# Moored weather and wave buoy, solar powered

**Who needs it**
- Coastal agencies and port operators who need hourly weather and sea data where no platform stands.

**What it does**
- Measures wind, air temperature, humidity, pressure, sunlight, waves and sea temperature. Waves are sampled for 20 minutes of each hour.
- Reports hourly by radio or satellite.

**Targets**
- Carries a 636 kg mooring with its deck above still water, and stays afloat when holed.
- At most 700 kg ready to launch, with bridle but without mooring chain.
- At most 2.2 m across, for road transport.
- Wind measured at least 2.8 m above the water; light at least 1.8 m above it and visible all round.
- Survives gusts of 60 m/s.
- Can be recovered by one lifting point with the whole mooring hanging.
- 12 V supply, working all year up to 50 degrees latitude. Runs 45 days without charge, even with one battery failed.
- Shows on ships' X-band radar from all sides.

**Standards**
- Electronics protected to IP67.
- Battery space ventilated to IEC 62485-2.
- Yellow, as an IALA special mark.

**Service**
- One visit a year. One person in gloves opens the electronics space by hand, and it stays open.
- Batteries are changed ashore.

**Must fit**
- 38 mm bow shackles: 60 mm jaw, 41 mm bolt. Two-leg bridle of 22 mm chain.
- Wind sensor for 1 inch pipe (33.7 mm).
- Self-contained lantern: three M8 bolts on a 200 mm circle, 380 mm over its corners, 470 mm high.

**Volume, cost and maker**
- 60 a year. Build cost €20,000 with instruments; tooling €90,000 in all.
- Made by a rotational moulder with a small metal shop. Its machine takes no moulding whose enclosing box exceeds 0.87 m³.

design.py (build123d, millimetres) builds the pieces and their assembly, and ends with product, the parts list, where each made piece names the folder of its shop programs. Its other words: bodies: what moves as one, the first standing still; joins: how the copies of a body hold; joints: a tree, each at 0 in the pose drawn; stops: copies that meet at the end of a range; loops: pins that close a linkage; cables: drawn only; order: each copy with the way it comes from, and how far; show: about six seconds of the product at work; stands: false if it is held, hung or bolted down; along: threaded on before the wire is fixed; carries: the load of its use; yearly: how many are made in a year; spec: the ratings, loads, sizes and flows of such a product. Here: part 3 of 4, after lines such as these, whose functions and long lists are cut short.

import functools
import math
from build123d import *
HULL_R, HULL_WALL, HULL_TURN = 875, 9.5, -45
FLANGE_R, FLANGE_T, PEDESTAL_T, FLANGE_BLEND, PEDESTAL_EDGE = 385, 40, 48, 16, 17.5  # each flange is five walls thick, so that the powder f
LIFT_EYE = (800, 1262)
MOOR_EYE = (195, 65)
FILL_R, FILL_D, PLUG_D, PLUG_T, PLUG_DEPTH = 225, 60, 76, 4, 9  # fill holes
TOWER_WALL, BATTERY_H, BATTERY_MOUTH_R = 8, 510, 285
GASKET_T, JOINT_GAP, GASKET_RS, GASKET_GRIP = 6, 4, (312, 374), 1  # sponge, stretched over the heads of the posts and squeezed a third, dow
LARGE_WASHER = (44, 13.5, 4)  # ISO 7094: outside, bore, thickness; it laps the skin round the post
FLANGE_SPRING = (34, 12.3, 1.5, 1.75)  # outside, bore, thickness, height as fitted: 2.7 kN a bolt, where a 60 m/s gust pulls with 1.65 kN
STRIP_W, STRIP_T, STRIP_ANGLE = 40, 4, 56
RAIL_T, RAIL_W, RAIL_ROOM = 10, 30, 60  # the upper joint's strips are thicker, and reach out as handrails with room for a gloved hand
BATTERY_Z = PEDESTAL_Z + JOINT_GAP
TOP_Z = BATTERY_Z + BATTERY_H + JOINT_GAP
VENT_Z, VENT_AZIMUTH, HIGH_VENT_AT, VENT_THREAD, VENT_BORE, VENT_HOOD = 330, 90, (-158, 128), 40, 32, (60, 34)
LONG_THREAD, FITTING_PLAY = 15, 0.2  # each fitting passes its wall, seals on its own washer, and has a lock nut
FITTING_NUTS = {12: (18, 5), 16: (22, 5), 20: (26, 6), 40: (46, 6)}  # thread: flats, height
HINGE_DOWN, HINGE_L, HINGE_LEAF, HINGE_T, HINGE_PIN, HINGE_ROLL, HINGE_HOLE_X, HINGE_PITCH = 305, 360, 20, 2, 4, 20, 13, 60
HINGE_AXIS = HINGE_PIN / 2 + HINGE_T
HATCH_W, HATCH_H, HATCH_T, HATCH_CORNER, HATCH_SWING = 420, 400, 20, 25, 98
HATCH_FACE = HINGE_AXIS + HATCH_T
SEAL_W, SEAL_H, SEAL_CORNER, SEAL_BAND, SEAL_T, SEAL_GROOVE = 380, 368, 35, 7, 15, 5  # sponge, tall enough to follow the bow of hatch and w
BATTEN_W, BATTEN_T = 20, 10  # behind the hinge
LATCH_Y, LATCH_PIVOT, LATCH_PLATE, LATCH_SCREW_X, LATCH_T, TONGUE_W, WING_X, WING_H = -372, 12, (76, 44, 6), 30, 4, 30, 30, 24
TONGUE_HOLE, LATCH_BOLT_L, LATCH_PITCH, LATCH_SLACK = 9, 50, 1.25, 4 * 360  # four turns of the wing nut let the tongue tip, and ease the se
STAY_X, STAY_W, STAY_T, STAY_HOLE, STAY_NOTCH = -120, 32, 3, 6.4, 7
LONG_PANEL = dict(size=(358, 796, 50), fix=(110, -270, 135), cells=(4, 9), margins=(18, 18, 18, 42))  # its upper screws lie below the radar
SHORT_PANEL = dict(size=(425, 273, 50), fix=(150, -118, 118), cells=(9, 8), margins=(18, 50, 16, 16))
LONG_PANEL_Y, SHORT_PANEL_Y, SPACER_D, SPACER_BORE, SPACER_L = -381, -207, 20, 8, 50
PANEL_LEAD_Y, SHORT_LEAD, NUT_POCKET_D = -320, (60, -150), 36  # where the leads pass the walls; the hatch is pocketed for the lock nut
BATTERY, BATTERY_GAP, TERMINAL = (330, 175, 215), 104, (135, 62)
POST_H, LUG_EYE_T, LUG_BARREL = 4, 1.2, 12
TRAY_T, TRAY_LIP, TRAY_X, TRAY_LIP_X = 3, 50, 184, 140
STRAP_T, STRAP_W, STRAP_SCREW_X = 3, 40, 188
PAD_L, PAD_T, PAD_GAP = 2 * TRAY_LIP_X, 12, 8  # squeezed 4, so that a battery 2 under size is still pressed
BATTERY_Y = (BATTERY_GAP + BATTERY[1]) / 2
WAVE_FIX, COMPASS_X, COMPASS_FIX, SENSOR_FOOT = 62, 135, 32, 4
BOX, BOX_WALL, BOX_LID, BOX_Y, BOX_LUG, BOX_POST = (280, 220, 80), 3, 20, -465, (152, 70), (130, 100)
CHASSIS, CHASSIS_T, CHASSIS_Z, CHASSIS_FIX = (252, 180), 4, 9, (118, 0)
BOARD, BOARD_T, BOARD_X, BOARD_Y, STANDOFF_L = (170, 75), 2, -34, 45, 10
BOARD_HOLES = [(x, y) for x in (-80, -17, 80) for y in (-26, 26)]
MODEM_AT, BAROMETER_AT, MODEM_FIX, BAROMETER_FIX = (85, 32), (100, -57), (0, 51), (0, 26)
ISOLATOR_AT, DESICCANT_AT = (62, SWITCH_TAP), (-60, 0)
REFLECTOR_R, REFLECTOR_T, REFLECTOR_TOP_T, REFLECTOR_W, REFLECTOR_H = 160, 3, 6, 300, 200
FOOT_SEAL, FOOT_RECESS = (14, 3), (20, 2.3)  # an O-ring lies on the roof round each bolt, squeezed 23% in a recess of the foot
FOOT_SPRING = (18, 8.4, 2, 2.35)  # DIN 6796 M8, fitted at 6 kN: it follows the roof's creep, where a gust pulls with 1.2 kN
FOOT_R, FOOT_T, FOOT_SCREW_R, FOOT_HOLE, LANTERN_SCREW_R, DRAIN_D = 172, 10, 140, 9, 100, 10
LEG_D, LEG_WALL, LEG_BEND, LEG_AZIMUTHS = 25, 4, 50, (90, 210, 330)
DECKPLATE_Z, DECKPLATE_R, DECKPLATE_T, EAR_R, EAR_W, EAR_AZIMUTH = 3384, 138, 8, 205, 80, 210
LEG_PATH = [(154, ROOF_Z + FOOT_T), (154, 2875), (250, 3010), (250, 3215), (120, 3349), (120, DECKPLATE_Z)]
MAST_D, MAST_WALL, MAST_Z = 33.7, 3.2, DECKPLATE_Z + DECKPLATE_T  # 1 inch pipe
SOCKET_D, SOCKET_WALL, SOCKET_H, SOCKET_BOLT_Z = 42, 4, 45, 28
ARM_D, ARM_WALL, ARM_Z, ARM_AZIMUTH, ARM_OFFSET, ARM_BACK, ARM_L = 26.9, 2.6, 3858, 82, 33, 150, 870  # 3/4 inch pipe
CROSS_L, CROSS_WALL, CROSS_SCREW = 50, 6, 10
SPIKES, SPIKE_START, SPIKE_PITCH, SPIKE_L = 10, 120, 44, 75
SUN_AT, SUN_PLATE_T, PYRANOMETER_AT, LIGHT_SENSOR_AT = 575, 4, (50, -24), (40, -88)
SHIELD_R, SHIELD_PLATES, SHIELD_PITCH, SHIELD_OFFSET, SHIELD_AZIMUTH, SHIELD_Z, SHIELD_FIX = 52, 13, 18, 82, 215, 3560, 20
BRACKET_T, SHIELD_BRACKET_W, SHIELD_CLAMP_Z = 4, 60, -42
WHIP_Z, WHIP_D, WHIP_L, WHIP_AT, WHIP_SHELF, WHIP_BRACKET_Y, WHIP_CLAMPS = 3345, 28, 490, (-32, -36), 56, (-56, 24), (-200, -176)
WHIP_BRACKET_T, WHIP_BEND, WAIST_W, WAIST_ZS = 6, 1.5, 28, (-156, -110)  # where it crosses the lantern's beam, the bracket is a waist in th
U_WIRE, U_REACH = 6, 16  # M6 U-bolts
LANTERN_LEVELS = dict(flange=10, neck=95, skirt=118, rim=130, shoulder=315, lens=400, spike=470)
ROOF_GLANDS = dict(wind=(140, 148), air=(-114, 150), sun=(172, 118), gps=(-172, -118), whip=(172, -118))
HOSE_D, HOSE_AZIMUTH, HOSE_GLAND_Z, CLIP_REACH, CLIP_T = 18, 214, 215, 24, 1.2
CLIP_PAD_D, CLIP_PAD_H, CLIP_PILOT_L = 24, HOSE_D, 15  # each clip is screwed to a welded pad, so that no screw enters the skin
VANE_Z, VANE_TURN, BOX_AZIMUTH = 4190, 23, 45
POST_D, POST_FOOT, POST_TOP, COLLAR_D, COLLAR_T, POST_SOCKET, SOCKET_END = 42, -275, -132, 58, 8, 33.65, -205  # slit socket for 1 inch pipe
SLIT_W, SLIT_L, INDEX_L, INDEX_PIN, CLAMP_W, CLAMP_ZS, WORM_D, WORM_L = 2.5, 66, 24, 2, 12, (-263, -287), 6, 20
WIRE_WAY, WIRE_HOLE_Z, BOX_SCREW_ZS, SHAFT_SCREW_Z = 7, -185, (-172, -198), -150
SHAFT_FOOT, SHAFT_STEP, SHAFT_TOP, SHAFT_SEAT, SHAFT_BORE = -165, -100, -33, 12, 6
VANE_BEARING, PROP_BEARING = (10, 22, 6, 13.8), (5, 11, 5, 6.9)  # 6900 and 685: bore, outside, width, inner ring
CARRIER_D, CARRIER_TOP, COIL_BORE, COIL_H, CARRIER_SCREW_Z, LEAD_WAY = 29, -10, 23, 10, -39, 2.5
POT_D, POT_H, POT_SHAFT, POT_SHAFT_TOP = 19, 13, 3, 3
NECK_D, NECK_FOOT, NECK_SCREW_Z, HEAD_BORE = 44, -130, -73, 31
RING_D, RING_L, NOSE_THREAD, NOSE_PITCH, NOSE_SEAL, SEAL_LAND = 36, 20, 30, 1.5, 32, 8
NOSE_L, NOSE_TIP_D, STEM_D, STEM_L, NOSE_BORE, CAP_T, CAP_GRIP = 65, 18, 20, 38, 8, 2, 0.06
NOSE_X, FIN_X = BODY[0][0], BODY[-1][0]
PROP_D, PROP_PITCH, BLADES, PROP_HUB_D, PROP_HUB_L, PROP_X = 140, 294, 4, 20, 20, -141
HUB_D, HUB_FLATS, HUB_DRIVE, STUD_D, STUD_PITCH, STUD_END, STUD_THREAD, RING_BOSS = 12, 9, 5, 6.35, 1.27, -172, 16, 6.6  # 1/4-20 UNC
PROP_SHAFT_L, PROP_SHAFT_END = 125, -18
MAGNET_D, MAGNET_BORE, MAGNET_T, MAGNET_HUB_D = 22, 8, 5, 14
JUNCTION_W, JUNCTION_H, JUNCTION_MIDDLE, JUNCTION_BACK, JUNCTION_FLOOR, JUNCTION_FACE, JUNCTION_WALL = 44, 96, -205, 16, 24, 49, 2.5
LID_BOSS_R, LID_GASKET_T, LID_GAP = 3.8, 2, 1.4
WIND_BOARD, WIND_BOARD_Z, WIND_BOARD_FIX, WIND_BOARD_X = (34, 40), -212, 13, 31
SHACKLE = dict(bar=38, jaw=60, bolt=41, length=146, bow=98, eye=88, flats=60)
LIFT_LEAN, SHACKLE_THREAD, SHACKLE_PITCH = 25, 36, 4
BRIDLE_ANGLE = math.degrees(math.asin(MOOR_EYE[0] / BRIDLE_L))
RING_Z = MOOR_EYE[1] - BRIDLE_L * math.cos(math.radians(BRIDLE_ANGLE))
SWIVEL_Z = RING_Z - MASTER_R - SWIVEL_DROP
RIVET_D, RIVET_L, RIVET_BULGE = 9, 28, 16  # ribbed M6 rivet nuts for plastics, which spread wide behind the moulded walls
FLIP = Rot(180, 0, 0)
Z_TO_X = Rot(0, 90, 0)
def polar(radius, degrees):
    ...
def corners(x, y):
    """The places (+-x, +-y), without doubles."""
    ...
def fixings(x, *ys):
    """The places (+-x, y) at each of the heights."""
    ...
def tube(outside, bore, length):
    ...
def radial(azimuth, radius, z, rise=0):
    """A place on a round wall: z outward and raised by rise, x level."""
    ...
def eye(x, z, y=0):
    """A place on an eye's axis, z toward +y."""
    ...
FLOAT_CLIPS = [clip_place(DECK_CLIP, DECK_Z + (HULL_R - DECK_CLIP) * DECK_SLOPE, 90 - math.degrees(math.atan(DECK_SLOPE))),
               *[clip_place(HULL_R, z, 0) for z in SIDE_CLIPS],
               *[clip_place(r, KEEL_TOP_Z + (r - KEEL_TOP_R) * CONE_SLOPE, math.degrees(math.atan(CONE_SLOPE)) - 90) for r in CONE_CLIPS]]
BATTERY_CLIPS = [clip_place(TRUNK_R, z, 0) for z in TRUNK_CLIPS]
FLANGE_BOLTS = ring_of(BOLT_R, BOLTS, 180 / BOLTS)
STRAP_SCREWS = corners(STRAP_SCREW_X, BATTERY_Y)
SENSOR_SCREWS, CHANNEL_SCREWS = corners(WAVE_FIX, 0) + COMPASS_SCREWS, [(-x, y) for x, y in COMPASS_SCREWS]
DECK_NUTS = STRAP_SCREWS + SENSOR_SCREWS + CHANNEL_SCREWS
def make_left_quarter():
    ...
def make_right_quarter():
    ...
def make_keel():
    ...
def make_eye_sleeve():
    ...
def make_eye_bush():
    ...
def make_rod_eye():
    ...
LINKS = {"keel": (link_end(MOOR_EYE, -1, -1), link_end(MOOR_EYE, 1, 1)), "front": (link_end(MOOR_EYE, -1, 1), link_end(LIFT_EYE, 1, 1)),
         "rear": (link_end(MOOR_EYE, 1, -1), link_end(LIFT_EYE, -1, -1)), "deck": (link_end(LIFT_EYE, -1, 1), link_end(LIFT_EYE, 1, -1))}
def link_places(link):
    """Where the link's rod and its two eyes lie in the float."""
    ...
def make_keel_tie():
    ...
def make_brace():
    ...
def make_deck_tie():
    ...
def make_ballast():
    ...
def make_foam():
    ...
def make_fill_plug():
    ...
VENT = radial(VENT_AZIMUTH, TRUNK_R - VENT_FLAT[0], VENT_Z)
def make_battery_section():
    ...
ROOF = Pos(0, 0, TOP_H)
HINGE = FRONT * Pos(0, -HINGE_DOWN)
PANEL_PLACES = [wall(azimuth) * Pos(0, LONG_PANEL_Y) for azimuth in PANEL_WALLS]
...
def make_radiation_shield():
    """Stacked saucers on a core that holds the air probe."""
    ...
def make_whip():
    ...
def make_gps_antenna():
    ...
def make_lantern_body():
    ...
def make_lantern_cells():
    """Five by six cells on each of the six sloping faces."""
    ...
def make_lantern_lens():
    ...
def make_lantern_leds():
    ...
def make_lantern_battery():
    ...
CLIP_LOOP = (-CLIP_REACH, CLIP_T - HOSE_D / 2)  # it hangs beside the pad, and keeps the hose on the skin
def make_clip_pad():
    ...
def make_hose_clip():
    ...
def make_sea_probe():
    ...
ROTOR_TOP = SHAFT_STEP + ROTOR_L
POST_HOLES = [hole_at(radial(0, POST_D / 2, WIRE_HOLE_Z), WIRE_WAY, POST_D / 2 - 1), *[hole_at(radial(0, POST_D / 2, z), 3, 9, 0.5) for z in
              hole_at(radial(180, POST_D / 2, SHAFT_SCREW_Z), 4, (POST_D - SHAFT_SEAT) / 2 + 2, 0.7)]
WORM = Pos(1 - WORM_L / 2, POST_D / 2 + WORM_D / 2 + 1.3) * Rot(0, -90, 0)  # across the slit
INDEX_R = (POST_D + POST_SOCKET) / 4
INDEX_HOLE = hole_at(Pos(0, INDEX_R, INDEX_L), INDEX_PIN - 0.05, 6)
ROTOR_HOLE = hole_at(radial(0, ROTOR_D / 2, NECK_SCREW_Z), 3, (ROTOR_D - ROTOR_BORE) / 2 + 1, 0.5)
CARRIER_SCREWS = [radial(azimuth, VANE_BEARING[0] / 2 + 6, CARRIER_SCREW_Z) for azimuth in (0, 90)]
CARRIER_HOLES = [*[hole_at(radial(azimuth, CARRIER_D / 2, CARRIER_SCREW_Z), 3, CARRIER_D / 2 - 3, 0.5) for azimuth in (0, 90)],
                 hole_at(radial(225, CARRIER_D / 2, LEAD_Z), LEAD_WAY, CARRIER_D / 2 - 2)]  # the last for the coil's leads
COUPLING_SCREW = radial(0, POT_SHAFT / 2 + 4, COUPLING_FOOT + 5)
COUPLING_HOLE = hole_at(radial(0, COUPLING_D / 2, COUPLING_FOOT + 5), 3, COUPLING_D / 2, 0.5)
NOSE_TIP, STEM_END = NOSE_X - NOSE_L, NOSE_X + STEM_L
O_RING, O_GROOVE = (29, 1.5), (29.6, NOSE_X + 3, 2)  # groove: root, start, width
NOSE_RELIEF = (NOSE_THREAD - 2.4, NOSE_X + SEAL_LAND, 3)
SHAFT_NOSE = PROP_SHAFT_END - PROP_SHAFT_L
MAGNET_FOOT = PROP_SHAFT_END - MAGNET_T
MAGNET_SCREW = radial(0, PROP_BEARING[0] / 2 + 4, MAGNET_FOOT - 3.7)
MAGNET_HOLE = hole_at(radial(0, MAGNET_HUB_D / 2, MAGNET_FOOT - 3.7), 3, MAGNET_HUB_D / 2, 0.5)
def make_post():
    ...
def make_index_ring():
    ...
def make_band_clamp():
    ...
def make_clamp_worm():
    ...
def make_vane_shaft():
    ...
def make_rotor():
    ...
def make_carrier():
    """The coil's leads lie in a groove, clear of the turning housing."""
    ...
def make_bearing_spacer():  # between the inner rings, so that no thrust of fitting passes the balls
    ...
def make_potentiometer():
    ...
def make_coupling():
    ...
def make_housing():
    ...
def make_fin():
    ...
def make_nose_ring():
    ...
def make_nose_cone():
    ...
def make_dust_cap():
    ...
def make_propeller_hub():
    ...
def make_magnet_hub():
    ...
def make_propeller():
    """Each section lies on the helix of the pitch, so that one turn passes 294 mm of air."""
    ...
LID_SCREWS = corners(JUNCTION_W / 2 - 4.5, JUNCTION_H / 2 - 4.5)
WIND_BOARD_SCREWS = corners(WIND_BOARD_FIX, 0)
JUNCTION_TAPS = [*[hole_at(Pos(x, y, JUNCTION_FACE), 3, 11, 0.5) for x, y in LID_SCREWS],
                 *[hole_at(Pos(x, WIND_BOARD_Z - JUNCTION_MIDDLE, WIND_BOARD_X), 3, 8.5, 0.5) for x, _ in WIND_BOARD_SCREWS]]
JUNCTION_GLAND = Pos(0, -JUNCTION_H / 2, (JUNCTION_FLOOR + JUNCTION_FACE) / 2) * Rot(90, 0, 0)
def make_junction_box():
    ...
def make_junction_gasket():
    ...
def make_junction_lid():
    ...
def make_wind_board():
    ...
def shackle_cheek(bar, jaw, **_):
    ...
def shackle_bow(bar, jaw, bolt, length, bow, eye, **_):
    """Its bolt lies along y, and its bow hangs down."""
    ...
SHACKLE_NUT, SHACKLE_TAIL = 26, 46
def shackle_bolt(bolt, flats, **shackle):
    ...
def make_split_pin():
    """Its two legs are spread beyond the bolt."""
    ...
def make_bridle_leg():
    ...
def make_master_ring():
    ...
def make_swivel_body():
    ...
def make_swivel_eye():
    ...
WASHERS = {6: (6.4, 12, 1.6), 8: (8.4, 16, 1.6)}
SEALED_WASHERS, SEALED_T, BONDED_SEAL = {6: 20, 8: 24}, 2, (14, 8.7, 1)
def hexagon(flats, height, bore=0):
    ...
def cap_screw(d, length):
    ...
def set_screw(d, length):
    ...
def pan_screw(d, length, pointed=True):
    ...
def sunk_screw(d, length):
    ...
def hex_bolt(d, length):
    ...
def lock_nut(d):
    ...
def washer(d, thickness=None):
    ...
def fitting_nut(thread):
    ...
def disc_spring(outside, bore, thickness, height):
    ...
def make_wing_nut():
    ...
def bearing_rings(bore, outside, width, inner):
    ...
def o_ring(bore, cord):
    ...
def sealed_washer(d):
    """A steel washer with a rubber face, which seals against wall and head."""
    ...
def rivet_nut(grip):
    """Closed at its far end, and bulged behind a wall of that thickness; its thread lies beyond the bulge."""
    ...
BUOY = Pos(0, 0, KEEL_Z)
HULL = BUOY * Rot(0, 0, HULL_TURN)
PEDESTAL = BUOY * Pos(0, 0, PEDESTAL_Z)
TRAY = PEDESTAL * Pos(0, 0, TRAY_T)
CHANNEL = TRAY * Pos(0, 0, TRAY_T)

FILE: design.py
TOP = BUOY * Pos(0, 0, TOP_Z)
DOOR = TOP * HINGE
HINGE_LINE = DOOR * Pos(0, 0, HINGE_AXIS)
LATCH = DOOR * Pos(0, LATCH_Y + LATCH_PIVOT, HATCH_FACE + LATCH_PLATE[2])
SHORT_PANEL_PLACE = DOOR * Pos(0, SHORT_PANEL_Y, HATCH_FACE + SPACER_L)
STAY = DOOR * Plane(STAY_PIVOT, x_dir=STAY_PIN - STAY_PIVOT, z_dir=(1, 0, 0)).location
STAY_BOLTS = [DOOR * Pos(STAY_PIVOT) * Z_TO_X, DOOR * Pos(STAY_PIN) * Rot(0, -90, 0)]
CASE = TOP * BOX_PLACE
CHASSIS_PLACE = CASE * Pos(0, 0, CHASSIS_Z)
CHASSIS_TOP = CHASSIS_PLACE * Pos(0, 0, CHASSIS_T)
LOGGER, REGULATOR = (CHASSIS_PLACE * Pos(BOARD_X, y, STANDOFF_L) for y in (BOARD_Y, -BOARD_Y))
CASE_LID = CASE * Pos(0, 0, BOX[2])
REFLECTOR = TOP * ROOF * Pos(0, 0, -TOWER_WALL - REFLECTOR_TOP_T)
LANTERN = TOP * ROOF * Pos(0, 0, FOOT_T)
LEGS = [BUOY * Rot(0, 0, azimuth) for azimuth in LEG_AZIMUTHS]
MAST = BUOY * Pos(0, 0, MAST_Z)
CROSSOVER = BUOY * Pos(0, 0, ARM_Z) * Rot(0, 0, ARM_AZIMUTH)
ARM = CROSSOVER * Pos(0, -ARM_OFFSET)
SUN_PLATE = ARM * Pos(SUN_AT, 0, ARM_D / 2)
SHIELD_BRACKET = BUOY * Pos(0, 0, SHIELD_Z) * Rot(0, 0, SHIELD_AZIMUTH)
SHIELD = SHIELD_BRACKET * Pos(SHIELD_OFFSET, 0)
WHIP_BRACKET = LEGS[2] * Pos(LEG_PATH[2][0], 0, WHIP_Z)
WHIP, GPS = WHIP_BRACKET * Pos(*WHIP_AT), MAST * Pos(*polar(EAR_R, EAR_AZIMUTH))
SENSOR = BUOY * Pos(0, 0, VANE_Z)
POST_PLACE, VANE = SENSOR * Rot(0, 0, BOX_AZIMUTH), SENSOR * Rot(0, 0, VANE_TURN)
NOSE = VANE * Z_TO_X
JUNCTION = POST_PLACE * radial(0, 0, JUNCTION_MIDDLE)
WIND_BOARD_PLACE = JUNCTION * Pos(0, WIND_BOARD_Z - JUNCTION_MIDDLE, WIND_BOARD_X)
CLIP_PADS = [BUOY * clip for clip in BATTERY_CLIPS + FLOAT_CLIPS]
CLIPS = [pad * Pos(0, 0, CLIP_PAD_H) for pad in CLIP_PADS]
CLIP_EYES = [clip * Pos(CLIP_LOOP[0], 0, CLIP_LOOP[1]) * Rot(-90, 0, 0) for clip in CLIPS]
LIFT = HULL * Pos(LIFT_EYE[0], 0, LIFT_EYE[1]) * Rot(0, 180 - LIFT_LEAN, 0)
MOORINGS = [HULL * Rot(0, 0, turn) * Pos(MOOR_EYE[0], 0, MOOR_EYE[1]) * Rot(0, BRIDLE_ANGLE, 0) for turn in (0, 180)]
BRIDLE = [place * Pos(0, 0, -SHACKLE["bolt"] / 2 - SHACKLE["length"]) for place in MOORINGS]
RING, SWIVEL = HULL * Pos(0, 0, RING_Z), HULL * Pos(0, 0, SWIVEL_Z)
FLANGES = [PEDESTAL, TOP * Pos(0, 0, -JOINT_GAP)]
UNDER_FLANGES = [flange * Pos(0, 0, -thickness) for flange, thickness in zip(FLANGES, (PEDESTAL_T + STRIP_T, FLANGE_T + RAIL_T))]
OVER_FLANGE = JOINT_GAP + FLANGE_T
LATCH_STUD = LATCH_BOLT_L - SEALED_T - HATCH_T - LATCH_PLATE[2] - LATCH_T
WAVE_T, WAVE_GAP = 0.5, 0.7


def spread(places, points, z=0, turn=Location()):
    """Each of the points (x, y) at height z, on each of the places."""
    return [place * Pos(x, y, z) * turn for place in places for x, y in points]


def raised(places, z, turn=Location()):
    return spread(places, [(0, 0)], z, turn)


def bolted(places):
    """Where the bolts, nuts and split pins of shackles lie."""
    bolts, cheek = raised(places, 0, Rot(-90, 0, 0)), shackle_cheek(**SHACKLE)
    return bolts, raised(bolts, -cheek, FLIP), [bolt * Pos(0, SHACKLE_THREAD / 2, -cheek - SHACKLE_NUT - 8) * Rot(-90, 0, 0) for bolt in bolts]


BUSHES = [HULL * eye(side * x, z) for x, z in (MOOR_EYE, LIFT_EYE) for side in (1, -1)]
LONG_PANELS = [TOP * place for place in PANEL_PLACES]
BATTERIES = [TRAY * Rot(0, 0, turn) * Pos(0, BATTERY_Y) for turn in (0, 180)]
MINUS_POSTS = spread(BATTERIES, [(-TERMINAL[0], -TERMINAL[1])], BATTERY[2] + POST_H)
ARM_CLAMP, MAST_CLAMP = ARM * Pos(SUN_AT, 0), SHIELD_BRACKET * Pos(0, 0, SHIELD_CLAMP_Z) * Z_TO_X
LEG_CLAMPS = [WHIP_BRACKET * Pos(0, 0, z) * Z_TO_X for z in WHIP_CLAMPS]
BANDS = [POST_PLACE * Pos(0, 0, z) * Rot(0, 0, turn) for z, turn in zip(CLAMP_ZS, (0, 180))]
VENTS = [BUOY * Pos(0, 0, BATTERY_Z) * VENT, TOP * HIGH_VENT]
WALL_GLANDS = [*spread([TOP * ROOF], ROOF_GLANDS.values()), *raised([TOP * place for place in LEAD_PLACES], -TOWER_WALL, FLIP), DOOR * Pos(*SHORT_LEAD, HATCH_FACE)]
MOOR_BOLTS, LIFT_BOLTS = bolted(MOORINGS), bolted([LIFT])
PLACES = {
    "Left quarter": [HULL, HULL * Rot(0, 0, 180)], "Right quarter": [HULL, HULL * Rot(0, 0, 180)],
    "Rod eye": [HULL * place for link in LINKS for place in link_places(link)[1]],
    "Brace": [HULL * link_places(link)[0] for link in ("front", "rear")],
    "Eye sleeve": BUSHES, "Eye bush": BUSHES,
    "Fill plug": spread([PEDESTAL], corners(FILL_R, 0)[::-1]),
    "Battery": BATTERIES, "Battery strap": BATTERIES,
    "Battery pad": raised(BATTERIES, STRAP_Z - PAD_T) + spread(BATTERIES, [(0, BATTERY[1] / 2 + PAD_GAP)], TRAY_LIP - TRAY_T - STRAP_W / 2, Rot(90, 0, 0)),
    "Terminal fuse": spread(BATTERIES, [(TERMINAL[0], -TERMINAL[1])], BATTERY[2] + POST_H),
    "Cable lug": MINUS_POSTS, "Terminal nut": raised(MINUS_POSTS, LUG_EYE_T),
    "Deck nut": spread([PEDESTAL], DECK_NUTS),
    "Tray screw": spread([TRAY], STRAP_SCREWS, STRAP_T) + spread([CHANNEL], SENSOR_SCREWS, SENSOR_FOOT) + spread([CHANNEL], CHANNEL_SCREWS),
    "Battery vent": VENTS, "Vent nut": raised(VENTS, -TOWER_WALL, FLIP),
    "Pedestal post": spread(FLANGES[:1], FLANGE_BOLTS),
    "Flange post": spread(FLANGES[1:], FLANGE_BOLTS) + spread(FLANGES, FLANGE_BOLTS, JOINT_GAP, FLIP),
    "Flange gasket": raised(FLANGES, (JOINT_GAP - GASKET_T) / 2),
    "Flange washer": spread(FLANGES, FLANGE_BOLTS, OVER_FLANGE),
    "Flange spring washer": spread(FLANGES, FLANGE_BOLTS, OVER_FLANGE + LARGE_WASHER[2]),
    "Flange bolt": spread(FLANGES, FLANGE_BOLTS, OVER_FLANGE + LARGE_WASHER[2] + FLANGE_SPRING[3]),
    "Backing strip": [UNDER_FLANGES[0] * Rot(0, 0, turn) for turn in range(0, 360, 90)],
    "Handrail": [UNDER_FLANGES[1] * Rot(0, 0, turn) for turn in range(0, 360, 90)],

    "Flange nut": spread(UNDER_FLANGES, FLANGE_BOLTS, 0, FLIP),
    "Long panel frame": LONG_PANELS, "Long panel glass": LONG_PANELS, "Long panel cells": LONG_PANELS,
    "Long panel box": spread(LONG_PANELS, [(0, PANEL_LEAD_Y)], LONG_PANEL["size"][2] - 6),
    "Panel washer": spread(LONG_PANELS, fixings(*LONG_PANEL["fix"]), -TOWER_WALL, FLIP) + spread([HINGE_LINE], SPACER_PLACES, 0, FLIP),
    "Panel screw": spread(LONG_PANELS, fixings(*LONG_PANEL["fix"]), -TOWER_WALL - SEALED_T, FLIP),
    "Panel spacer": spread([DOOR], SPACER_PLACES, HATCH_FACE),
    "Spacer screw": spread([HINGE_LINE], SPACER_PLACES, -SEALED_T, FLIP),
    "Case gland": [CASE * entry for entry in ENTRIES], "Case gland nut": raised([CASE * entry for entry in ENTRIES], -BOX_WALL, FLIP),
    "Wall gland": WALL_GLANDS, "Wall gland nut": raised([*WALL_GLANDS, TOP * ELBOW], -TOWER_WALL, FLIP),
    "Hinge screw": spread([DOOR], [(x, HINGE_HOLE_X) for x in HINGE_SCREWS], HINGE_T),
    "Hatch screw": [*spread([HINGE_LINE], [(x, HINGE_T - HINGE_AXIS) for x in HINGE_SCREWS], HINGE_HOLE_X, Rot(-90, 0, 0)),
                    *spread([LATCH], [(x, -LATCH_PIVOT) for x in (-LATCH_SCREW_X, LATCH_SCREW_X)])],
    "Keeper screw": spread([DOOR], [(x, KEEPER_SCREW_Y) for x, _ in KEEPER_SCREWS], LATCH_T),
    "Stay bracket": [DOOR * place for place in STAY_BRACKETS],
    "Bracket screw": spread([DOOR * STAY_BRACKETS[0]], STAY_SCREWS, LATCH_T),
    "Jamb screw": spread([DOOR * STAY_BRACKETS[1]], STAY_SCREWS, -TOWER_WALL, FLIP), "Jamb nut": spread([DOOR * STAY_BRACKETS[1]], STAY_SCREWS, LATCH_T),
    "Wall nut": spread([CASE], corners(*BOX_LUG)) + spread([DOOR], [(x, KEEPER_SCREW_Y) for x, _ in KEEPER_SCREWS]),
    "Stay bolt": raised(STAY_BOLTS, STAY_SIDE + LATCH_T),
    "Friction washer": raised(STAY_BOLTS, STAY_T / 2) + raised(STAY_BOLTS, -STAY_SIDE),
    "Stay spring washer": raised(STAY_BOLTS, -STAY_SIDE - WAVE_T),
    "Stay nut": raised(STAY_BOLTS, -STAY_SIDE - WAVE_GAP, FLIP),
    "Case screw": spread([CASE], corners(*BOX_LUG), 4),
    "Standoff": spread([CHASSIS_PLACE], STANDOFFS),
    "Board screw": spread([LOGGER, REGULATOR], BOARD_HOLES, BOARD_T) + spread([CHASSIS_TOP], UNIT_SCREWS, 2),
    "Chassis screw": spread([CHASSIS_TOP], CHASSIS_SCREWS),
    "Case lid screw": spread([CASE_LID], corners(*BOX_POST), BOX_LID),
    "Reflector vane": [REFLECTOR * Pos(0, 0, -REFLECTOR_H / 2) * Rot(0, 0, turn) * Rot(tip, 0, 0) * Pos(0, 0, -REFLECTOR_T / 2) for turn, tip in ((0, -90), (90, 90))],
    "Foot seal": spread([TOP * ROOF], FOOT_SCREWS, FOOT_RECESS[1] / 2), "Foot washer": spread([LANTERN], FOOT_SCREWS), "Foot screw": spread([LANTERN], FOOT_SCREWS, BONDED_SEAL[2]),
    "Foot spring washer": spread([REFLECTOR], FOOT_SCREWS, 0, FLIP), "Foot nut": spread([REFLECTOR], FOOT_SCREWS, -FOOT_SPRING[3], FLIP),
    "Lantern washer": spread([LANTERN], LANTERN_SCREWS, LANTERN_LEVELS["flange"]), "Lantern screw": spread([LANTERN], LANTERN_SCREWS, LANTERN_LEVELS["flange"] + WASHERS[8][2]),
    "Guard leg": LEGS,
    "Crossover screw": [CROSSOVER * place for place in CROSS_SCREWS],
    "Bird spike": spread([ARM], [(SPIKE_START + k * SPIKE_PITCH, 0) for k in range(SPIKES)]),
    "Arm plug": [ARM * Pos(x, 0) * Rot(0, turn, 0) for x, turn in ((-ARM_BACK, -90), (ARM_L - ARM_BACK, 90))],
    "Leg U-bolt": LEG_CLAMPS,
    "U-bolt nut": [*spread([ARM_CLAMP], corners(0, u_span(ARM_D)), ARM_D / 2 + SUN_PLATE_T), *spread([MAST_CLAMP], corners(0, u_span(MAST_D)), MAST_D / 2 + BRACKET_T),
                   *spread(LEG_CLAMPS, corners(0, u_span(LEG_D)), LEG_D / 2 + WHIP_BRACKET_T)],
    "Sensor screw": spread([SUN_PLATE], [PYRANOMETER_AT, LIGHT_SENSOR_AT], 0, FLIP) + spread([SHIELD], corners(0, SHIELD_FIX), -BRACKET_T, FLIP),
    "Antenna nut": [WHIP * Pos(0, 0, -WHIP_BRACKET_T) * FLIP, GPS * Pos(0, 0, -DECKPLATE_T) * FLIP],
    "Clip pad": CLIP_PADS, "Hose clip": CLIPS, "Clip screw": raised(CLIPS, 2 * CLIP_T),
    "Band clamp": BANDS, "Clamp worm": [band * WORM for band in BANDS],
    **dict.fromkeys(("Vane inner ring", "Vane outer ring"), [SENSOR * Pos(0, 0, z) for z in (SHAFT_STEP, ROTOR_TOP - VANE_BEARING[2])]),
    **dict.fromkeys(("Propeller inner ring", "Propeller outer ring"), [NOSE * Pos(0, 0, z) for z in (NOSE_TIP + CAP_T, STEM_END - PROP_BEARING[2])]),
    "Carrier screw": [POST_PLACE * place for place in CARRIER_SCREWS],
    "Hub screw": [VANE * COUPLING_SCREW, NOSE * MAGNET_SCREW],
    "Junction screw": spread([JUNCTION], [(0, z - JUNCTION_MIDDLE) for z in BOX_SCREW_ZS], JUNCTION_FLOOR),
    "Lid screw": spread([JUNCTION], LID_SCREWS, JUNCTION_FACE + LID_GAP + JUNCTION_WALL),
    "Wind board screw": spread([WIND_BOARD_PLACE], WIND_BOARD_SCREWS, BOARD_T),
    "Mooring shackle": MOORINGS, "Mooring bolt": MOOR_BOLTS[0], "Mooring nut": MOOR_BOLTS[1], "Split pin": MOOR_BOLTS[2] + LIFT_BOLTS[2], "Bridle leg": BRIDLE,
}

if __name__ == "__main__":
    left_quarter, right_quarter, rod_eye, brace, eye_bush, fill_plug = make_left_quarter(), make_right_quarter(), make_rod_eye(), make_brace(), make_eye_bush(), make_fill_plug()
    battery, battery_strap, terminal_fuse, cable_lug = make_battery(), make_battery_strap(), make_terminal_fuse(), make_cable_lug()
    flange_gasket, pedestal_post, flange_post, backing_strip = make_flange_gasket(), make_pedestal_post(), make_flange_post(), make_backing_strip()
    handrail = make_handrail()
    long_frame, long_glass, long_cells, panel_box = panel_frame(**LONG_PANEL), panel_laminate(**LONG_PANEL), panel_cells(**LONG_PANEL), make_panel_terminal_box()
    panel_spacer, stay_bracket, reflector_vane, guard_leg = make_panel_spacer(), make_stay_bracket(), make_reflector_vane(), make_guard_leg()
    cable_gland, standoff, bird_spike, leg_u_bolt = gland(16, 9, 19, 25), tube(STANDOFF_D, 3, STANDOFF_L), make_bird_spike(), u_bolt(LEG_D)
    clip_pad, hose_clip, band_clamp, clamp_worm = make_clip_pad(), make_hose_clip(), make_band_clamp(), make_clamp_worm()
    vane_inner, vane_outer = bearing_rings(*VANE_BEARING)
    propeller_inner, propeller_outer = bearing_rings(*PROP_BEARING)
    shackle, shackle_pin, shackle_nut = shackle_bow(**SHACKLE), shackle_bolt(**SHACKLE), hexagon(SHACKLE["flats"], SHACKLE_NUT, SHACKLE_THREAD)
    eye_sleeve, battery_pad, arm_plug, vent, wall_gland = make_eye_sleeve(), make_battery_pad(), make_arm_plug(), make_vent(), gland(16, 9, 19, 25, LONG_THREAD)
    flange_washer, flange_spring = tube(*LARGE_WASHER), disc_spring(*FLANGE_SPRING)
    foot_seal, foot_washer, foot_spring = o_ring(*FOOT_SEAL), tube(*BONDED_SEAL), disc_spring(*FOOT_SPRING)
    panel_washer, deck_nut, wall_nut = sealed_washer(6), rivet_nut(HULL_WALL), rivet_nut(TOWER_WALL)
    split_pin, bridle_leg = make_split_pin(), make_bridle_leg()
    assembly = Compound(children=[
        HULL * make_keel(),  # Keel-1
        *[place * left_quarter for place in PLACES["Left quarter"]],  # Left quarter
        *[place * right_quarter for place in PLACES["Right quarter"]],  # Right quarter
        *[place * rod_eye for place in PLACES["Rod eye"]],  # Rod eye
        HULL * link_places("keel")[0] * make_keel_tie(),  # Keel tie-1
        *[place * brace for place in PLACES["Brace"]],  # Brace
        HULL * link_places("deck")[0] * make_deck_tie(),  # Deck tie-1
        *[place * eye_bush for place in PLACES["Eye bush"]],  # Eye bush
        *[place * eye_sleeve for place in PLACES["Eye sleeve"]],  # Eye sleeve
        HULL * make_ballast(),  # Ballast-1
        HULL * make_foam(),  # Foam-1
        *[place * fill_plug for place in PLACES["Fill plug"]],  # Fill plug
        PEDESTAL * Rot(0, 0, 90) * make_battery_tray(),  # Battery tray-1
        TRAY * Rot(0, 0, 90) * make_battery_channel(),  # Battery channel-1
        *[place * battery for place in PLACES["Battery"]],  # Battery
        *[place * battery_pad for place in PLACES["Battery pad"]],  # Battery pad
        *[place * battery_strap for place in PLACES["Battery strap"]],  # Battery strap
        *[place * terminal_fuse for place in PLACES["Terminal fuse"]],  # Terminal fuse
        *[place * cable_lug for place in PLACES["Cable lug"]],  # Cable lug
        *[place * lock_nut(8) for place in PLACES["Terminal nut"]],  # Terminal nut
        CHANNEL * make_wave_sensor(),  # Wave sensor-1
        CHANNEL * Pos(COMPASS_X, 0) * make_compass(),  # Compass-1
        *[place * deck_nut for place in PLACES["Deck nut"]],  # Deck nut
        *[place * cap_screw(6, 30) for place in PLACES["Tray screw"]],  # Tray screw
        BUOY * Pos(0, 0, BATTERY_Z) * make_battery_section(),  # Battery section-1
        *[place * vent for place in PLACES["Battery vent"]],  # Battery vent
        *[place * fitting_nut(VENT_THREAD) for place in PLACES["Vent nut"]],  # Vent nut
        *[place * flange_gasket for place in PLACES["Flange gasket"]],  # Flange gasket
        *[place * pedestal_post for place in PLACES["Pedestal post"]],  # Pedestal post
        *[place * flange_post for place in PLACES["Flange post"]],  # Flange post
        *[place * flange_washer for place in PLACES["Flange washer"]],  # Flange washer
        *[place * flange_spring for place in PLACES["Flange spring washer"]],  # Flange spring washer
        *[place * hex_bolt(12, 120) for place in PLACES["Flange bolt"]],  # Flange bolt
        *[place * backing_strip for place in PLACES["Backing strip"]],  # Backing strip
        *[place * handrail for place in PLACES["Handrail"]],  # Handrail
        *[place * lock_nut(12) for place in PLACES["Flange nut"]],  # Flange nut
        TOP * make_top_section(),  # Top section-1
        TOP * MOULD_VENT * make_hole_plug(),  # Mould vent plug-1
        TOP * HOSE_GLAND * gland(20, 12, 27, 34, LONG_THREAD),  # Hose gland-1
        TOP * HOSE_GLAND * Pos(0, 0, -TOWER_WALL) * FLIP * fitting_nut(20),  # Hose gland nut-1
        TOP * ELBOW * bent_fitting(16, ELBOW_PATH, 16, 12),  # Cable elbow-1
        TOP * PORT * bent_fitting(12, PORT_PATH, 9, 10),  # Pressure port-1
        TOP * PORT * Pos(0, 0, -TOWER_WALL) * FLIP * fitting_nut(12),  # Port nut-1
        *[place * wall_gland for place in PLACES["Wall gland"]],  # Wall gland
        *[place * fitting_nut(16) for place in PLACES["Wall gland nut"]],  # Wall gland nut
        *[place * long_frame for place in PLACES["Long panel frame"]],  # Long panel frame
        *[place * long_glass for place in PLACES["Long panel glass"]],  # Long panel glass
        *[place * long_cells for place in PLACES["Long panel cells"]],  # Long panel cells
        *[place * panel_box for place in PLACES["Long panel box"]],  # Long panel box
        *[place * panel_washer for place in PLACES["Panel washer"]],  # Panel washer
        *[place * cap_screw(6, 20) for place in PLACES["Panel screw"]],  # Panel screw
        DOOR * make_hatch(),  # Hatch-1
        HINGE_LINE * Pos(0, 0, (SEAL_GROOVE - HINGE_AXIS - SEAL_T) / 2) * make_hatch_seal(),  # Hatch seal-1
        HINGE_LINE * make_hinge_fixed_leaf(),  # Fixed leaf-1
        HINGE_LINE * Rot(-90, 0, 180) * make_hinge_moving_leaf(),  # Moving leaf-1
        DOOR * Pos(0, HINGE_HOLE_X, -TOWER_WALL - BATTEN_T) * make_hinge_batten(),  # Hinge batten-1
        *[place * sunk_screw(3.5, 16) for place in PLACES["Hinge screw"]],  # Hinge screw
        *[place * sunk_screw(3.5, 16) for place in PLACES["Hatch screw"]],  # Hatch screw
        DOOR * Pos(0, LATCH_Y, HATCH_FACE) * make_latch_plate(),  # Latch plate-1
        LATCH * Rot(0, 0, 90) * make_latch_tongue(),  # Latch tongue-1
        LATCH * Pos(0, 0, -LATCH_PLATE[2] - HATCH_T) * FLIP * sealed_washer(8),  # Latch washer-1
        LATCH * Pos(0, 0, -LATCH_PLATE[2] - HATCH_T - SEALED_T) * FLIP * hex_bolt(8, LATCH_BOLT_L),  # Latch bolt-1
        LATCH * Pos(0, 0, LATCH_T) * make_wing_nut(),  # Latch nut-1
        DOOR * Pos(0, KEEPER_Y) * Rot(0, 0, 90) * make_keeper(),  # Keeper-1
        *[place * cap_screw(6, 25) for place in PLACES["Keeper screw"]],  # Keeper screw
        *[place * stay_bracket for place in PLACES["Stay bracket"]],  # Stay bracket
        *[place * pan_screw(4.2, 16) for place in PLACES["Bracket screw"]],  # Bracket screw
        *[place * pan_screw(4, 20, False) for place in PLACES["Jamb screw"]],  # Jamb screw
        *[place * lock_nut(4) for place in PLACES["Jamb nut"]],  # Jamb nut
        *[place * wall_nut for place in PLACES["Wall nut"]],  # Wall nut
        STAY * Pos(0, 0, -STAY_T / 2) * make_stay(),  # Stay-1
        *[place * cap_screw(6, 20) for place in PLACES["Stay bolt"]],  # Stay bolt
        *[place * washer(6) for place in PLACES["Friction washer"]],  # Friction washer
        *[place * washer(6, WAVE_T) for place in PLACES["Stay spring washer"]],  # Stay spring washer
        *[place * lock_nut(6) for place in PLACES["Stay nut"]],  # Stay nut
        *[place * panel_spacer for place in PLACES["Panel spacer"]],  # Panel spacer
        *[place * cap_screw(6, 80) for place in PLACES["Spacer screw"]],  # Spacer screw
        SHORT_PANEL_PLACE * panel_frame(**SHORT_PANEL),  # Short panel frame-1
        SHORT_PANEL_PLACE * panel_laminate(**SHORT_PANEL),  # Short panel glass-1
        SHORT_PANEL_PLACE * panel_cells(**SHORT_PANEL),  # Short panel cells-1
        DOOR * Pos(*SHORT_LEAD, HATCH_FACE + SPACER_L + SHORT_PANEL["size"][2] - 6) * make_panel_terminal_box(),  # Short panel box-1
        CASE * make_box_base(),  # Case-1
        *[place * cap_screw(6, 25) for place in PLACES["Case screw"]],  # Case screw
        *[place * cable_gland for place in PLACES["Case gland"]],  # Case gland
        *[place * fitting_nut(16) for place in PLACES["Case gland nut"]],  # Case gland nut
        CHASSIS_PLACE * make_chassis(),  # Chassis-1
        *[place * cap_screw(4, 10) for place in PLACES["Chassis screw"]],  # Chassis screw
        *[place * standoff for place in PLACES["Standoff"]],  # Standoff
        LOGGER * make_logger_board(),  # Logger board-1
        REGULATOR * make_regulator_board(),  # Regulator board-1
        CHASSIS_TOP * Pos(*MODEM_AT) * make_modem(),  # Modem-1
        CHASSIS_TOP * Pos(*BAROMETER_AT) * make_barometer(),  # Barometer-1
        *[place * pan_screw(3, 6, False) for place in PLACES["Board screw"]],  # Board screw
        CASE_LID * make_box_lid(),  # Case lid-1
        *[place * cap_screw(4, 30) for place in PLACES["Case lid screw"]],  # Case lid screw
        CASE_LID * Pos(*ISOLATOR_AT, BOX_LID) * make_isolator(),  # Isolator-1
        CASE_LID * Pos(*DESICCANT_AT, BOX_LID - BOX_WALL) * make_desiccant(),  # Desiccant-1
        REFLECTOR * make_reflector_top(),  # Reflector top-1
        *[place * reflector_vane for place in PLACES["Reflector vane"]],  # Reflector vane
        REFLECTOR * Pos(0, 0, -REFLECTOR_H - REFLECTOR_T) * make_reflector_floor(),  # Reflector floor-1
        TOP * ROOF * make_mast_foot(),  # Mast foot-1
        *[place * foot_seal for place in PLACES["Foot seal"]],  # Foot seal
        *[place * foot_washer for place in PLACES["Foot washer"]],  # Foot washer
        *[place * hex_bolt(8, 40) for place in PLACES["Foot screw"]],  # Foot screw
        *[place * foot_spring for place in PLACES["Foot spring washer"]],  # Foot spring washer
        *[place * lock_nut(8) for place in PLACES["Foot nut"]],  # Foot nut
        *[place * guard_leg for place in PLACES["Guard leg"]],  # Guard leg
        BUOY * Pos(0, 0, DECKPLATE_Z) * make_mast_plate(),  # Mast plate-1
        MAST * make_mast_socket(),  # Mast socket-1
        MAST * make_mast(),  # Mast-1
        MAST * radial(0, SOCKET_D / 2, SOCKET_BOLT_Z) * cap_screw(6, 50),  # Mast bolt-1
        MAST * radial(180, SOCKET_D / 2, SOCKET_BOLT_Z) * lock_nut(6),  # Mast nut-1
        LANTERN * make_lantern_body(),  # Lantern body-1
        LANTERN * make_lantern_cells(),  # Lantern cells-1
        LANTERN * make_lantern_lens(),  # Lantern lens-1
        LANTERN * make_lantern_leds(),  # Lantern light-1
        LANTERN * make_lantern_battery(),  # Lantern battery-1
        *[place * washer(8) for place in PLACES["Lantern washer"]],  # Lantern washer
        *[place * hex_bolt(8, 20) for place in PLACES["Lantern screw"]],  # Lantern screw
        CROSSOVER * make_crossover(),  # Crossover-1
        *[place * set_screw(8, CROSS_SCREW) for place in PLACES["Crossover screw"]],  # Crossover screw
        ARM * Pos(-ARM_BACK, 0) * Z_TO_X * make_cross_arm(),  # Cross arm-1
        *[place * arm_plug for place in PLACES["Arm plug"]],  # Arm plug
        *[place * bird_spike for place in PLACES["Bird spike"]],  # Bird spike
        SUN_PLATE * make_sun_plate(),  # Sun plate-1
        SUN_PLATE * Pos(*PYRANOMETER_AT, SUN_PLATE_T) * make_pyranometer(),  # Pyranometer-1
        SUN_PLATE * Pos(*LIGHT_SENSOR_AT, SUN_PLATE_T) * make_light_sensor(),  # Light sensor-1
        SHIELD_BRACKET * make_shield_bracket(),  # Shield bracket-1
        SHIELD * make_radiation_shield(),  # Radiation shield-1
        *[place * cap_screw(5, 10) for place in PLACES["Sensor screw"]],  # Sensor screw
        WHIP_BRACKET * make_whip_bracket(),  # Whip bracket-1
        WHIP * make_whip(),  # Whip antenna-1
        GPS * make_gps_antenna(),  # GPS antenna-1
        *[place * lock_nut(12) for place in PLACES["Antenna nut"]],  # Antenna nut
        ARM_CLAMP * u_bolt(ARM_D),  # Arm U-bolt-1
        MAST_CLAMP * u_bolt(MAST_D),  # Mast U-bolt-1
        *[place * leg_u_bolt for place in PLACES["Leg U-bolt"]],  # Leg U-bolt
        *[place * lock_nut(6) for place in PLACES["U-bolt nut"]],  # U-bolt nut
        *[place * clip_pad for place in PLACES["Clip pad"]],  # Clip pad
        *[place * hose_clip for place in PLACES["Hose clip"]],  # Hose clip
        *[place * pan_screw(4.8, 16) for place in PLACES["Clip screw"]],  # Clip screw
        CLIP_EYES[-1] * make_sea_probe(),  # Sea probe-1
        POST_PLACE * Pos(0, 0, POST_FOOT - INDEX_L) * make_index_ring(),  # Index ring-1
        POST_PLACE * Pos(0, INDEX_R, POST_FOOT - INDEX_HOLE[3]) * tube(INDEX_PIN, 0, 10),  # Index pin-1
        POST_PLACE * make_post(),  # Post-1
        *[place * band_clamp for place in PLACES["Band clamp"]],  # Band clamp
        *[place * clamp_worm for place in PLACES["Clamp worm"]],  # Clamp worm
        JUNCTION * make_junction_box(),  # Junction box-1
        JUNCTION * Pos(0, 0, JUNCTION_FACE + (LID_GAP - LID_GASKET_T) / 2) * make_junction_gasket(),  # Junction gasket-1
        JUNCTION * Pos(0, 0, JUNCTION_FACE + LID_GAP) * make_junction_lid(),  # Junction lid-1
        *[place * pan_screw(3, 12, False) for place in PLACES["Lid screw"]],  # Lid screw
        *[place * pan_screw(3, 8, False) for place in PLACES["Junction screw"]],  # Junction screw
        JUNCTION * JUNCTION_GLAND * gland(12, 6.5, 15, 22),  # Junction gland-1
        JUNCTION * JUNCTION_GLAND * Pos(0, 0, -JUNCTION_WALL) * FLIP * fitting_nut(12),  # Gland nut-1
        WIND_BOARD_PLACE * make_wind_board(),  # Wind board-1
        *[place * pan_screw(3, 8, False) for place in PLACES["Wind board screw"]],  # Wind board screw
        SENSOR * make_vane_shaft(),  # Vane shaft-1
        POST_PLACE * radial(180, SHAFT_SEAT / 2 + 12, SHAFT_SCREW_Z) * set_screw(4, 12),  # Shaft screw-1
        *[place * vane_inner for place in PLACES["Vane inner ring"]],  # Vane inner ring
        *[place * vane_outer for place in PLACES["Vane outer ring"]],  # Vane outer ring
        VANE * make_rotor(),  # Rotor-1
        SENSOR * Pos(0, 0, SHAFT_STEP + VANE_BEARING[2]) * make_bearing_spacer(),  # Bearing spacer-1
        POST_PLACE * make_carrier(),  # Carrier-1
        *[place * set_screw(3, 6) for place in PLACES["Carrier screw"]],  # Carrier screw
        SENSOR * Pos(0, 0, CARRIER_TOP - COIL_H) * tube(CARRIER_D, COIL_BORE, COIL_H),  # Coil-1
        SENSOR * Pos(0, 0, CARRIER_TOP - POT_H) * make_potentiometer(),  # Potentiometer-1
        SENSOR * Pos(0, 0, CARRIER_TOP - POT_H + 3) * tube(POT_SHAFT, 0, POT_SHAFT_TOP - CARRIER_TOP + POT_H - 3),  # Potentiometer shaft-1
        VANE * make_coupling(),  # Coupling-1
        *[place * set_screw(3, 4) for place in PLACES["Hub screw"]],  # Hub screw
        VANE * make_housing(),  # Housing-1
        VANE * radial(0, NECK_D / 2, NECK_SCREW_Z) * pan_screw(3, 12, False),  # Neck screw-1
        VANE * make_fin(),  # Fin-1
        NOSE * make_nose_ring(),  # Nose ring-1
        NOSE * make_nose_cone(),  # Nose cone-1
        NOSE * Pos(0, 0, O_GROOVE[1] + O_GROOVE[2] / 2) * o_ring(*O_RING),  # Nose seal-1
        *[place * propeller_inner for place in PLACES["Propeller inner ring"]],  # Propeller inner ring
        *[place * propeller_outer for place in PLACES["Propeller outer ring"]],  # Propeller outer ring
        NOSE * make_dust_cap(),  # Dust cap-1
        NOSE * Pos(0, 0, SHAFT_NOSE) * tube(PROP_BEARING[0], 0, PROP_SHAFT_L),  # Propeller shaft-1
        NOSE * make_propeller_hub(),  # Propeller hub-1
        NOSE * make_magnet_hub(),  # Magnet hub-1
        NOSE * Pos(0, 0, MAGNET_FOOT) * tube(MAGNET_D, MAGNET_BORE, MAGNET_T),  # Magnet-1
        NOSE * make_propeller(),  # Propeller-1
        NOSE * Pos(0, 0, PROP_X - PROP_HUB_L) * FLIP * hexagon(11.1, 8, STUD_D),  # Propeller nut-1
        LIFT * shackle,  # Lifting shackle-1
        LIFT_BOLTS[0][0] * shackle_pin,  # Lifting bolt-1
        LIFT_BOLTS[1][0] * shackle_nut,  # Lifting nut-1
        *[place * shackle for place in PLACES["Mooring shackle"]],  # Mooring shackle
        *[place * shackle_pin for place in PLACES["Mooring bolt"]],  # Mooring bolt
        *[place * shackle_nut for place in PLACES["Mooring nut"]],  # Mooring nut
        *[place * split_pin for place in PLACES["Split pin"]],  # Split pin
        *[place * bridle_leg for place in PLACES["Bridle leg"]],  # Bridle leg
        RING * make_master_ring(),  # Master ring-1
        SWIVEL * make_swivel_body(),  # Swivel body-1
        SWIVEL * make_swivel_eye(),  # Swivel eye-1
    ])


# ------------------------------------------------------------------------------------------------ product
def point(place, x=0, y=0, z=0):
    return (place * Pos(x, y, z)).position


def listed(vector):
    return [round(c, 5) + 0.0 for c in vector]


def at(place, x=0, y=0, z=0):
    return listed(point(place, x, y, z))


def heading(place, x=0, y=0, z=1):
    return listed(point(place, x, y, z) - point(place))


def copies(name, first=1, last=None):
    return [f"{name}-{k}" for k in range(first, (last or len(PLACES.get(name, [0]))) + 1)]


def all_of(*names):
    """A name without a number stands for all its copies."""
    return [copy for name in names for copy in ([name] if name[0] == "@" or name[-2] == "-" else copies(name))]


def put(names, way=None, travel=None, **more):
    return {"put": all_of(*names.split(", ")), **({"from": list(way), "travel": travel} if way else {}), **more}


def driven(name, travel, first=1, last=None, *beyond):
    """Steps that bring copies in along their own axes, those of one direction together; beyond is the rest of their way."""
    steps = {}
    for copy, place in zip(copies(name, first, last), PLACES[name][first - 1:]):
        steps.setdefault(tuple(heading(place)), []).append(copy)
    return [{"put": names, **({"path": [[c * travel for c in way], *beyond]} if beyond else {"from": list(way), "travel": travel})} for way, names in steps.items()]


def group(name, *steps):
    return {"group": name, "steps": list(steps)}


def made(name, material, finish, **more):
    return {name: {"folder": name.lower().replace(" ", "_"), "material": material, "finish": finish, **more}}


def bought(name, what, finish=None, material=None, grams=None, threads=None):
    entry = {"bought": what, "finish": finish, "material": material, "grams": grams, "threads": threads}
    return {name: {key: value for key, value in entry.items() if value is not None}}


def thread(male, d, pitch, start, end, place=Location()):
    return {"male": male, "d": d, "pitch": pitch, "from": at(place, z=start), "to": at(place, z=end)}

def panel(name, what, layout, cell_colour, grams):
    inserts = [thread(False, 6, 1, 0, 14, Pos(x, y)) for x, y in fixings(*layout["fix"])]
    return {**bought(f"{name} frame", what, "#dfe2e6 paint", "aluminium 6063-T6", 0.38 * grams, inserts), **bought(f"{name} glass", what, "#d9dce4 plastic", "glass", 0.56 * grams),
            **bought(f"{name} cells", what, cell_colour, "silicon", 0.04 * grams), **bought(f"{name} box", what, BLACK, "PC", 0.02 * grams)}


def u_bolt_piece(name, pipe):
    legs = [thread(True, U_WIRE, 1, pipe / 2 + U_REACH, pipe / 2 - 4, Pos(0, y)) for _, y in corners(0, u_span(pipe))]
    return bought(name, f"U-bolt M6 A4 for {pipe} mm pipe", STEEL, A4, 30, legs)


def rivet_nut_piece(name, grip):
    nut = bought(name, f"ribbed closed-end rivet nut M6 for plastics, flush head, for a {grip} mm wall, A4", STEEL, A4, 8, [thread(False, 6, 1, -grip - 3, 2 - RIVET_L)])
    return {name: {**nut[name], "set": True}}


def fitting_piece(name, what, d, finish, grams):
    return bought(name, f"{what}, long thread M{d} x 1.5, with its sealing washer", finish, "PA6", grams, [thread(True, d, 1.5, 0, -LONG_THREAD)])


def fitting_nut_piece(name, d, grams):
    return bought(name, f"gland lock nut M{d} x 1.5", GREY, "PA6", grams, [thread(False, d, 1.5, 0, FITTING_NUTS[d][1])])


def taps(holes):
    return [{"male": False, "d": d, "pitch": pitch, "from": listed(mouth), "to": listed(Vector(mouth) + Vector(way) * depth)} for mouth, way, d, depth, pitch in holes if pitch]


WIND_THREADS = {
    "Post": taps(POST_HOLES), "Rotor": taps([ROTOR_HOLE]), "Carrier": taps(CARRIER_HOLES), "Coupling": taps([COUPLING_HOLE]), "Magnet hub": taps([MAGNET_HOLE]), "Junction box": taps(JUNCTION_TAPS),
    "Shaft screw": [thread(True, 4, 0.7, 0, -12)],
    **{f"{name} screw": [thread(True, 3, 0.5, 0, -length)] for name, length in (("Carrier", 6), ("Hub", 4), ("Neck", 12), ("Lid", 12), ("Junction", 8), ("Wind board", 8))},
    "Junction gland": [thread(True, 12, 1.5, 0, -8)], "Gland nut": [thread(False, 12, 1.5, 0, FITTING_NUTS[12][1])],
    "Nose cone": [thread(True, NOSE_THREAD, NOSE_PITCH, NOSE_RELIEF[1] + NOSE_RELIEF[2], NOSE_X + RING_L)],
    "Nose ring": [thread(False, NOSE_THREAD, NOSE_PITCH, NOSE_X + SEAL_LAND + 1, NOSE_X + RING_L)],
    "Propeller hub": [thread(True, STUD_D, STUD_PITCH, STUD_END + STUD_THREAD, STUD_END)], "Propeller nut": [thread(False, STUD_D, STUD_PITCH, 0, 8)]}


def wind_parts(finish, material, *names):
    """Parts of the bought wind sensor that are alike in finish and material."""
    return {name: bought(name, WIND_UNIT, finish, material, threads=WIND_THREADS.get(name))[name] for name in names}


def shackle_pieces(name, what, grams, sold_with=None):
    cheek = shackle_cheek(**SHACKLE)
    return {**bought(f"{name} shackle", sold_with or what, GALVANISED, "steel C45", 0.68 * grams),
            **bought(f"{name} bolt", what, GALVANISED, "steel C45", 0.27 * grams, [thread(True, SHACKLE_THREAD, SHACKLE_PITCH, 2 - cheek, -cheek - SHACKLE_TAIL)]),
            **bought(f"{name} nut", what, GALVANISED, "steel C45", 0.05 * grams, [thread(False, SHACKLE_THREAD, SHACKLE_PITCH, 0, SHACKLE_NUT)])}


YELLOW, BLACK, WHITE, GREY, DARK = "#f7bd00 plastic", "#1d1d20 plastic", "#eeeef0 plastic", "#b4b6ba plastic", "#2b2d2e paint"
RUBBER, RED, TUBING = "black rubber", "#a3161c plastic", "clear"
STEEL, ALUMINIUM, GALVANISED, RUST = "stainless steel", "aluminium", "zinc steel", "#4b3128 paint"
A4, SHEET, TUBE, ACETAL, EPDM = "stainless steel 316", "aluminium 5052-H32", "aluminium 6061-T6", "acetal (POM)", "rubber EPDM"
SPONGE = "foam"  # soft closed-cell EPDM sponge, about 20 kPa when squeezed by a third
LANTERN_UNIT, HINGE_UNIT = "solar marine lantern 12 V 3 W, self-contained, with a charging lead", "piano hinge 360 x 40 x 2, stainless steel 316"
CASE_UNIT = "polycarbonate enclosure 280 x 220 x 100, IP67, drilled for 14 glands M16"
WIND_UNIT, INDEX_UNIT = "marine wind monitor, propeller and vane, calibrated, for 1 inch pipe", "orientation ring with pin, for 1 inch pipe"
CLAMP_UNIT, BRIDLE_UNIT = "worm-drive band clamp 32 to 50 mm, A4", "two-leg mooring chain 22 mm with 38 mm bow shackles, ring and swivel, 5 t"
SEALED_WASHER = "bonded seal M{}, wide, A4 with an EPDM face"
PIECES = {
    **made("Keel", "HDPE", YELLOW), **made("Left quarter", "HDPE", YELLOW), **made("Right quarter", "HDPE", YELLOW), **made("Fill plug", "HDPE", YELLOW),
    **made("Rod eye", A4, STEEL), **made("Keel tie", A4, STEEL), **made("Brace", A4, STEEL), **made("Deck tie", A4, STEEL), **made("Eye bush", A4, STEEL, set=True),
    **made("Eye sleeve", "HDPE", YELLOW), **made("Pedestal post", "HDPE", YELLOW), **made("Flange post", "HDPE", YELLOW), **made("Clip pad", "HDPE", YELLOW),
    **made("Battery tray", SHEET, ALUMINIUM), **made("Battery channel", SHEET, ALUMINIUM), **made("Battery strap", A4, STEEL), **made("Battery pad", SPONGE, RUBBER),
    **made("Battery section", "HDPE", YELLOW), **made("Top section", "HDPE", YELLOW), **made("Flange gasket", SPONGE, RUBBER),
    **made("Backing strip", A4, STEEL), **made("Handrail", A4, STEEL),
    **made("Hatch", "HDPE", YELLOW), **made("Hinge batten", "HDPE", YELLOW), **made("Hatch seal", SPONGE, RUBBER), **made("Latch plate", A4, STEEL), **made("Latch tongue", A4, STEEL),
    **made("Keeper", A4, STEEL), **made("Stay bracket", A4, STEEL), **made("Stay", A4, STEEL), **made("Panel spacer", TUBE, ALUMINIUM),
    **made("Chassis", SHEET, ALUMINIUM), **made("Logger board", "FR4", "green"), **made("Regulator board", "FR4", "green"),
    **made("Reflector top", SHEET, ALUMINIUM), **made("Reflector vane", SHEET, ALUMINIUM), **made("Reflector floor", SHEET, ALUMINIUM),
    **made("Mast foot", A4, DARK), **made("Guard leg", A4, DARK), **made("Mast plate", A4, DARK), **made("Mast socket", A4, DARK),
    **made("Mast", TUBE, ALUMINIUM), **made("Cross arm", TUBE, ALUMINIUM),
    **made("Sun plate", SHEET, ALUMINIUM), **made("Shield bracket", SHEET, ALUMINIUM), **made("Whip bracket", SHEET, ALUMINIUM),

    **bought("Ballast", "concrete, 2400 kg/m3, poured", "#8d8d88 paint", "concrete", 260000),
    **bought("Foam", "expandable polystyrene resin beads, poured and fused to 16 kg/m3", WHITE, "PS", 22500),
    **bought("Battery", "sealed lead-acid battery 12 V 100 Ah", "#3a3c40 plastic", "PP", 30000,
             [thread(True, 8, 1.25, BATTERY[2] + 16, BATTERY[2] + POST_H, Pos(x, -TERMINAL[1])) for x in (-TERMINAL[0], TERMINAL[0])]),
    **bought("Terminal fuse", "battery terminal fuse 7.5 A, M8", "#b02018 plastic", "PA6", 45, [thread(False, 8, 1.25, 0, 15)]),
    **bought("Cable lug", "ring terminal M8 for 4 mm2", "tin", "copper", 3),
    **bought("Wave sensor", "inertial wave sensor 12 V 0.2 W, RS-485", "#27508c paint", TUBE, 900),
    **bought("Compass", "fluxgate compass 12 V 0.2 W, RS-485", BLACK, "ABS", 120), **bought("Desiccant", "silica gel cassette 40 g, self-adhesive", WHITE, "PC", 55),
    **fitting_piece("Battery vent", "hooded vent, open bore 32 mm, shut by a float under water", VENT_THREAD, GREY, 40), **fitting_nut_piece("Vent nut", VENT_THREAD, 4),
    **fitting_piece("Hose gland", "conduit gland for 18 mm hose", 20, BLACK, 24), **fitting_nut_piece("Hose gland nut", 20, 1.8),
    **fitting_piece("Wall gland", "cable gland IP68", 16, BLACK, 9), **fitting_nut_piece("Wall gland nut", 16, 1.3),
    **fitting_piece("Cable elbow", "sealed bulkhead elbow connector, two poles", 16, BLACK, 18),
    **fitting_piece("Pressure port", "sheltered pressure port", 12, BLACK, 9), **fitting_nut_piece("Port nut", 12, 1),
    **panel("Long panel", "framed marine solar panel 12 V 20 W", LONG_PANEL, "#2b2733 plastic", 3600),
    **panel("Short panel", "framed marine solar panel 12 V 10 W", SHORT_PANEL, "#2c2a66 plastic", 1700),
    **bought("Fixed leaf", HINGE_UNIT, STEEL, A4, 190), **bought("Moving leaf", HINGE_UNIT, STEEL, A4, 160),
    **bought("Case", CASE_UNIT, GREY, "PC", 620, [*[thread(False, 4, 0.7, BOX[2], BOX[2] - 16, Pos(x, y)) for x, y in corners(*BOX_POST)],
                                                  *[thread(False, 4, 0.7, CHASSIS_Z, CHASSIS_Z - 7.5, Pos(x, y)) for x, y in CHASSIS_SCREWS]]),
    **fitting_nut_piece("Case gland nut", 16, 1.3),
    **bought("Case lid", "lid for the " + CASE_UNIT, GREY, "PC", 290),
    **bought("Isolator", "two-pole rotary main isolator switch 12 V 20 A, 22 mm, snap-in", "#b02018 plastic", "PA6", 60),
    **bought("Modem", "satellite and VHF modem with GPS receiver, 12 V 2 W", "#30343a paint", TUBE, 180),
    **bought("Barometer", "barometer 12 V 0.05 W, 0 to 2.5 V", ALUMINIUM, TUBE, 90),
    **bought("Lantern body", LANTERN_UNIT, GREY, "PC", 3300),
    **bought("Lantern cells", LANTERN_UNIT, "#33323c plastic", "silicon", 350), **bought("Lantern lens", LANTERN_UNIT, "clear", "PC", 260),
    **bought("Lantern light", LANTERN_UNIT, "#55565c plastic", "PC", 120), **bought("Lantern battery", LANTERN_UNIT, BLACK, "ABS", 5200),
    **bought("Crossover", "crossover pipe fitting 1 x 3/4 inch", ALUMINIUM, "aluminium A356", 190, [thread(False, 8, 1.25, 0, -CROSS_SCREW, place) for place in CROSS_SCREWS]),
    **bought("Bird spike", "cable tie 4.8 mm, its tail left standing", BLACK, "PA6", 2),
    **bought("Pyranometer", "thermopile pyranometer, 0 to 20 mV", WHITE, TUBE, 260, [thread(False, 5, 0.8, 0, 12)]),
    **bought("Light sensor", "quantum light sensor, 0 to 10 mV", "#1d1d20 paint", TUBE, 35, [thread(False, 5, 0.8, 0, 12)]),
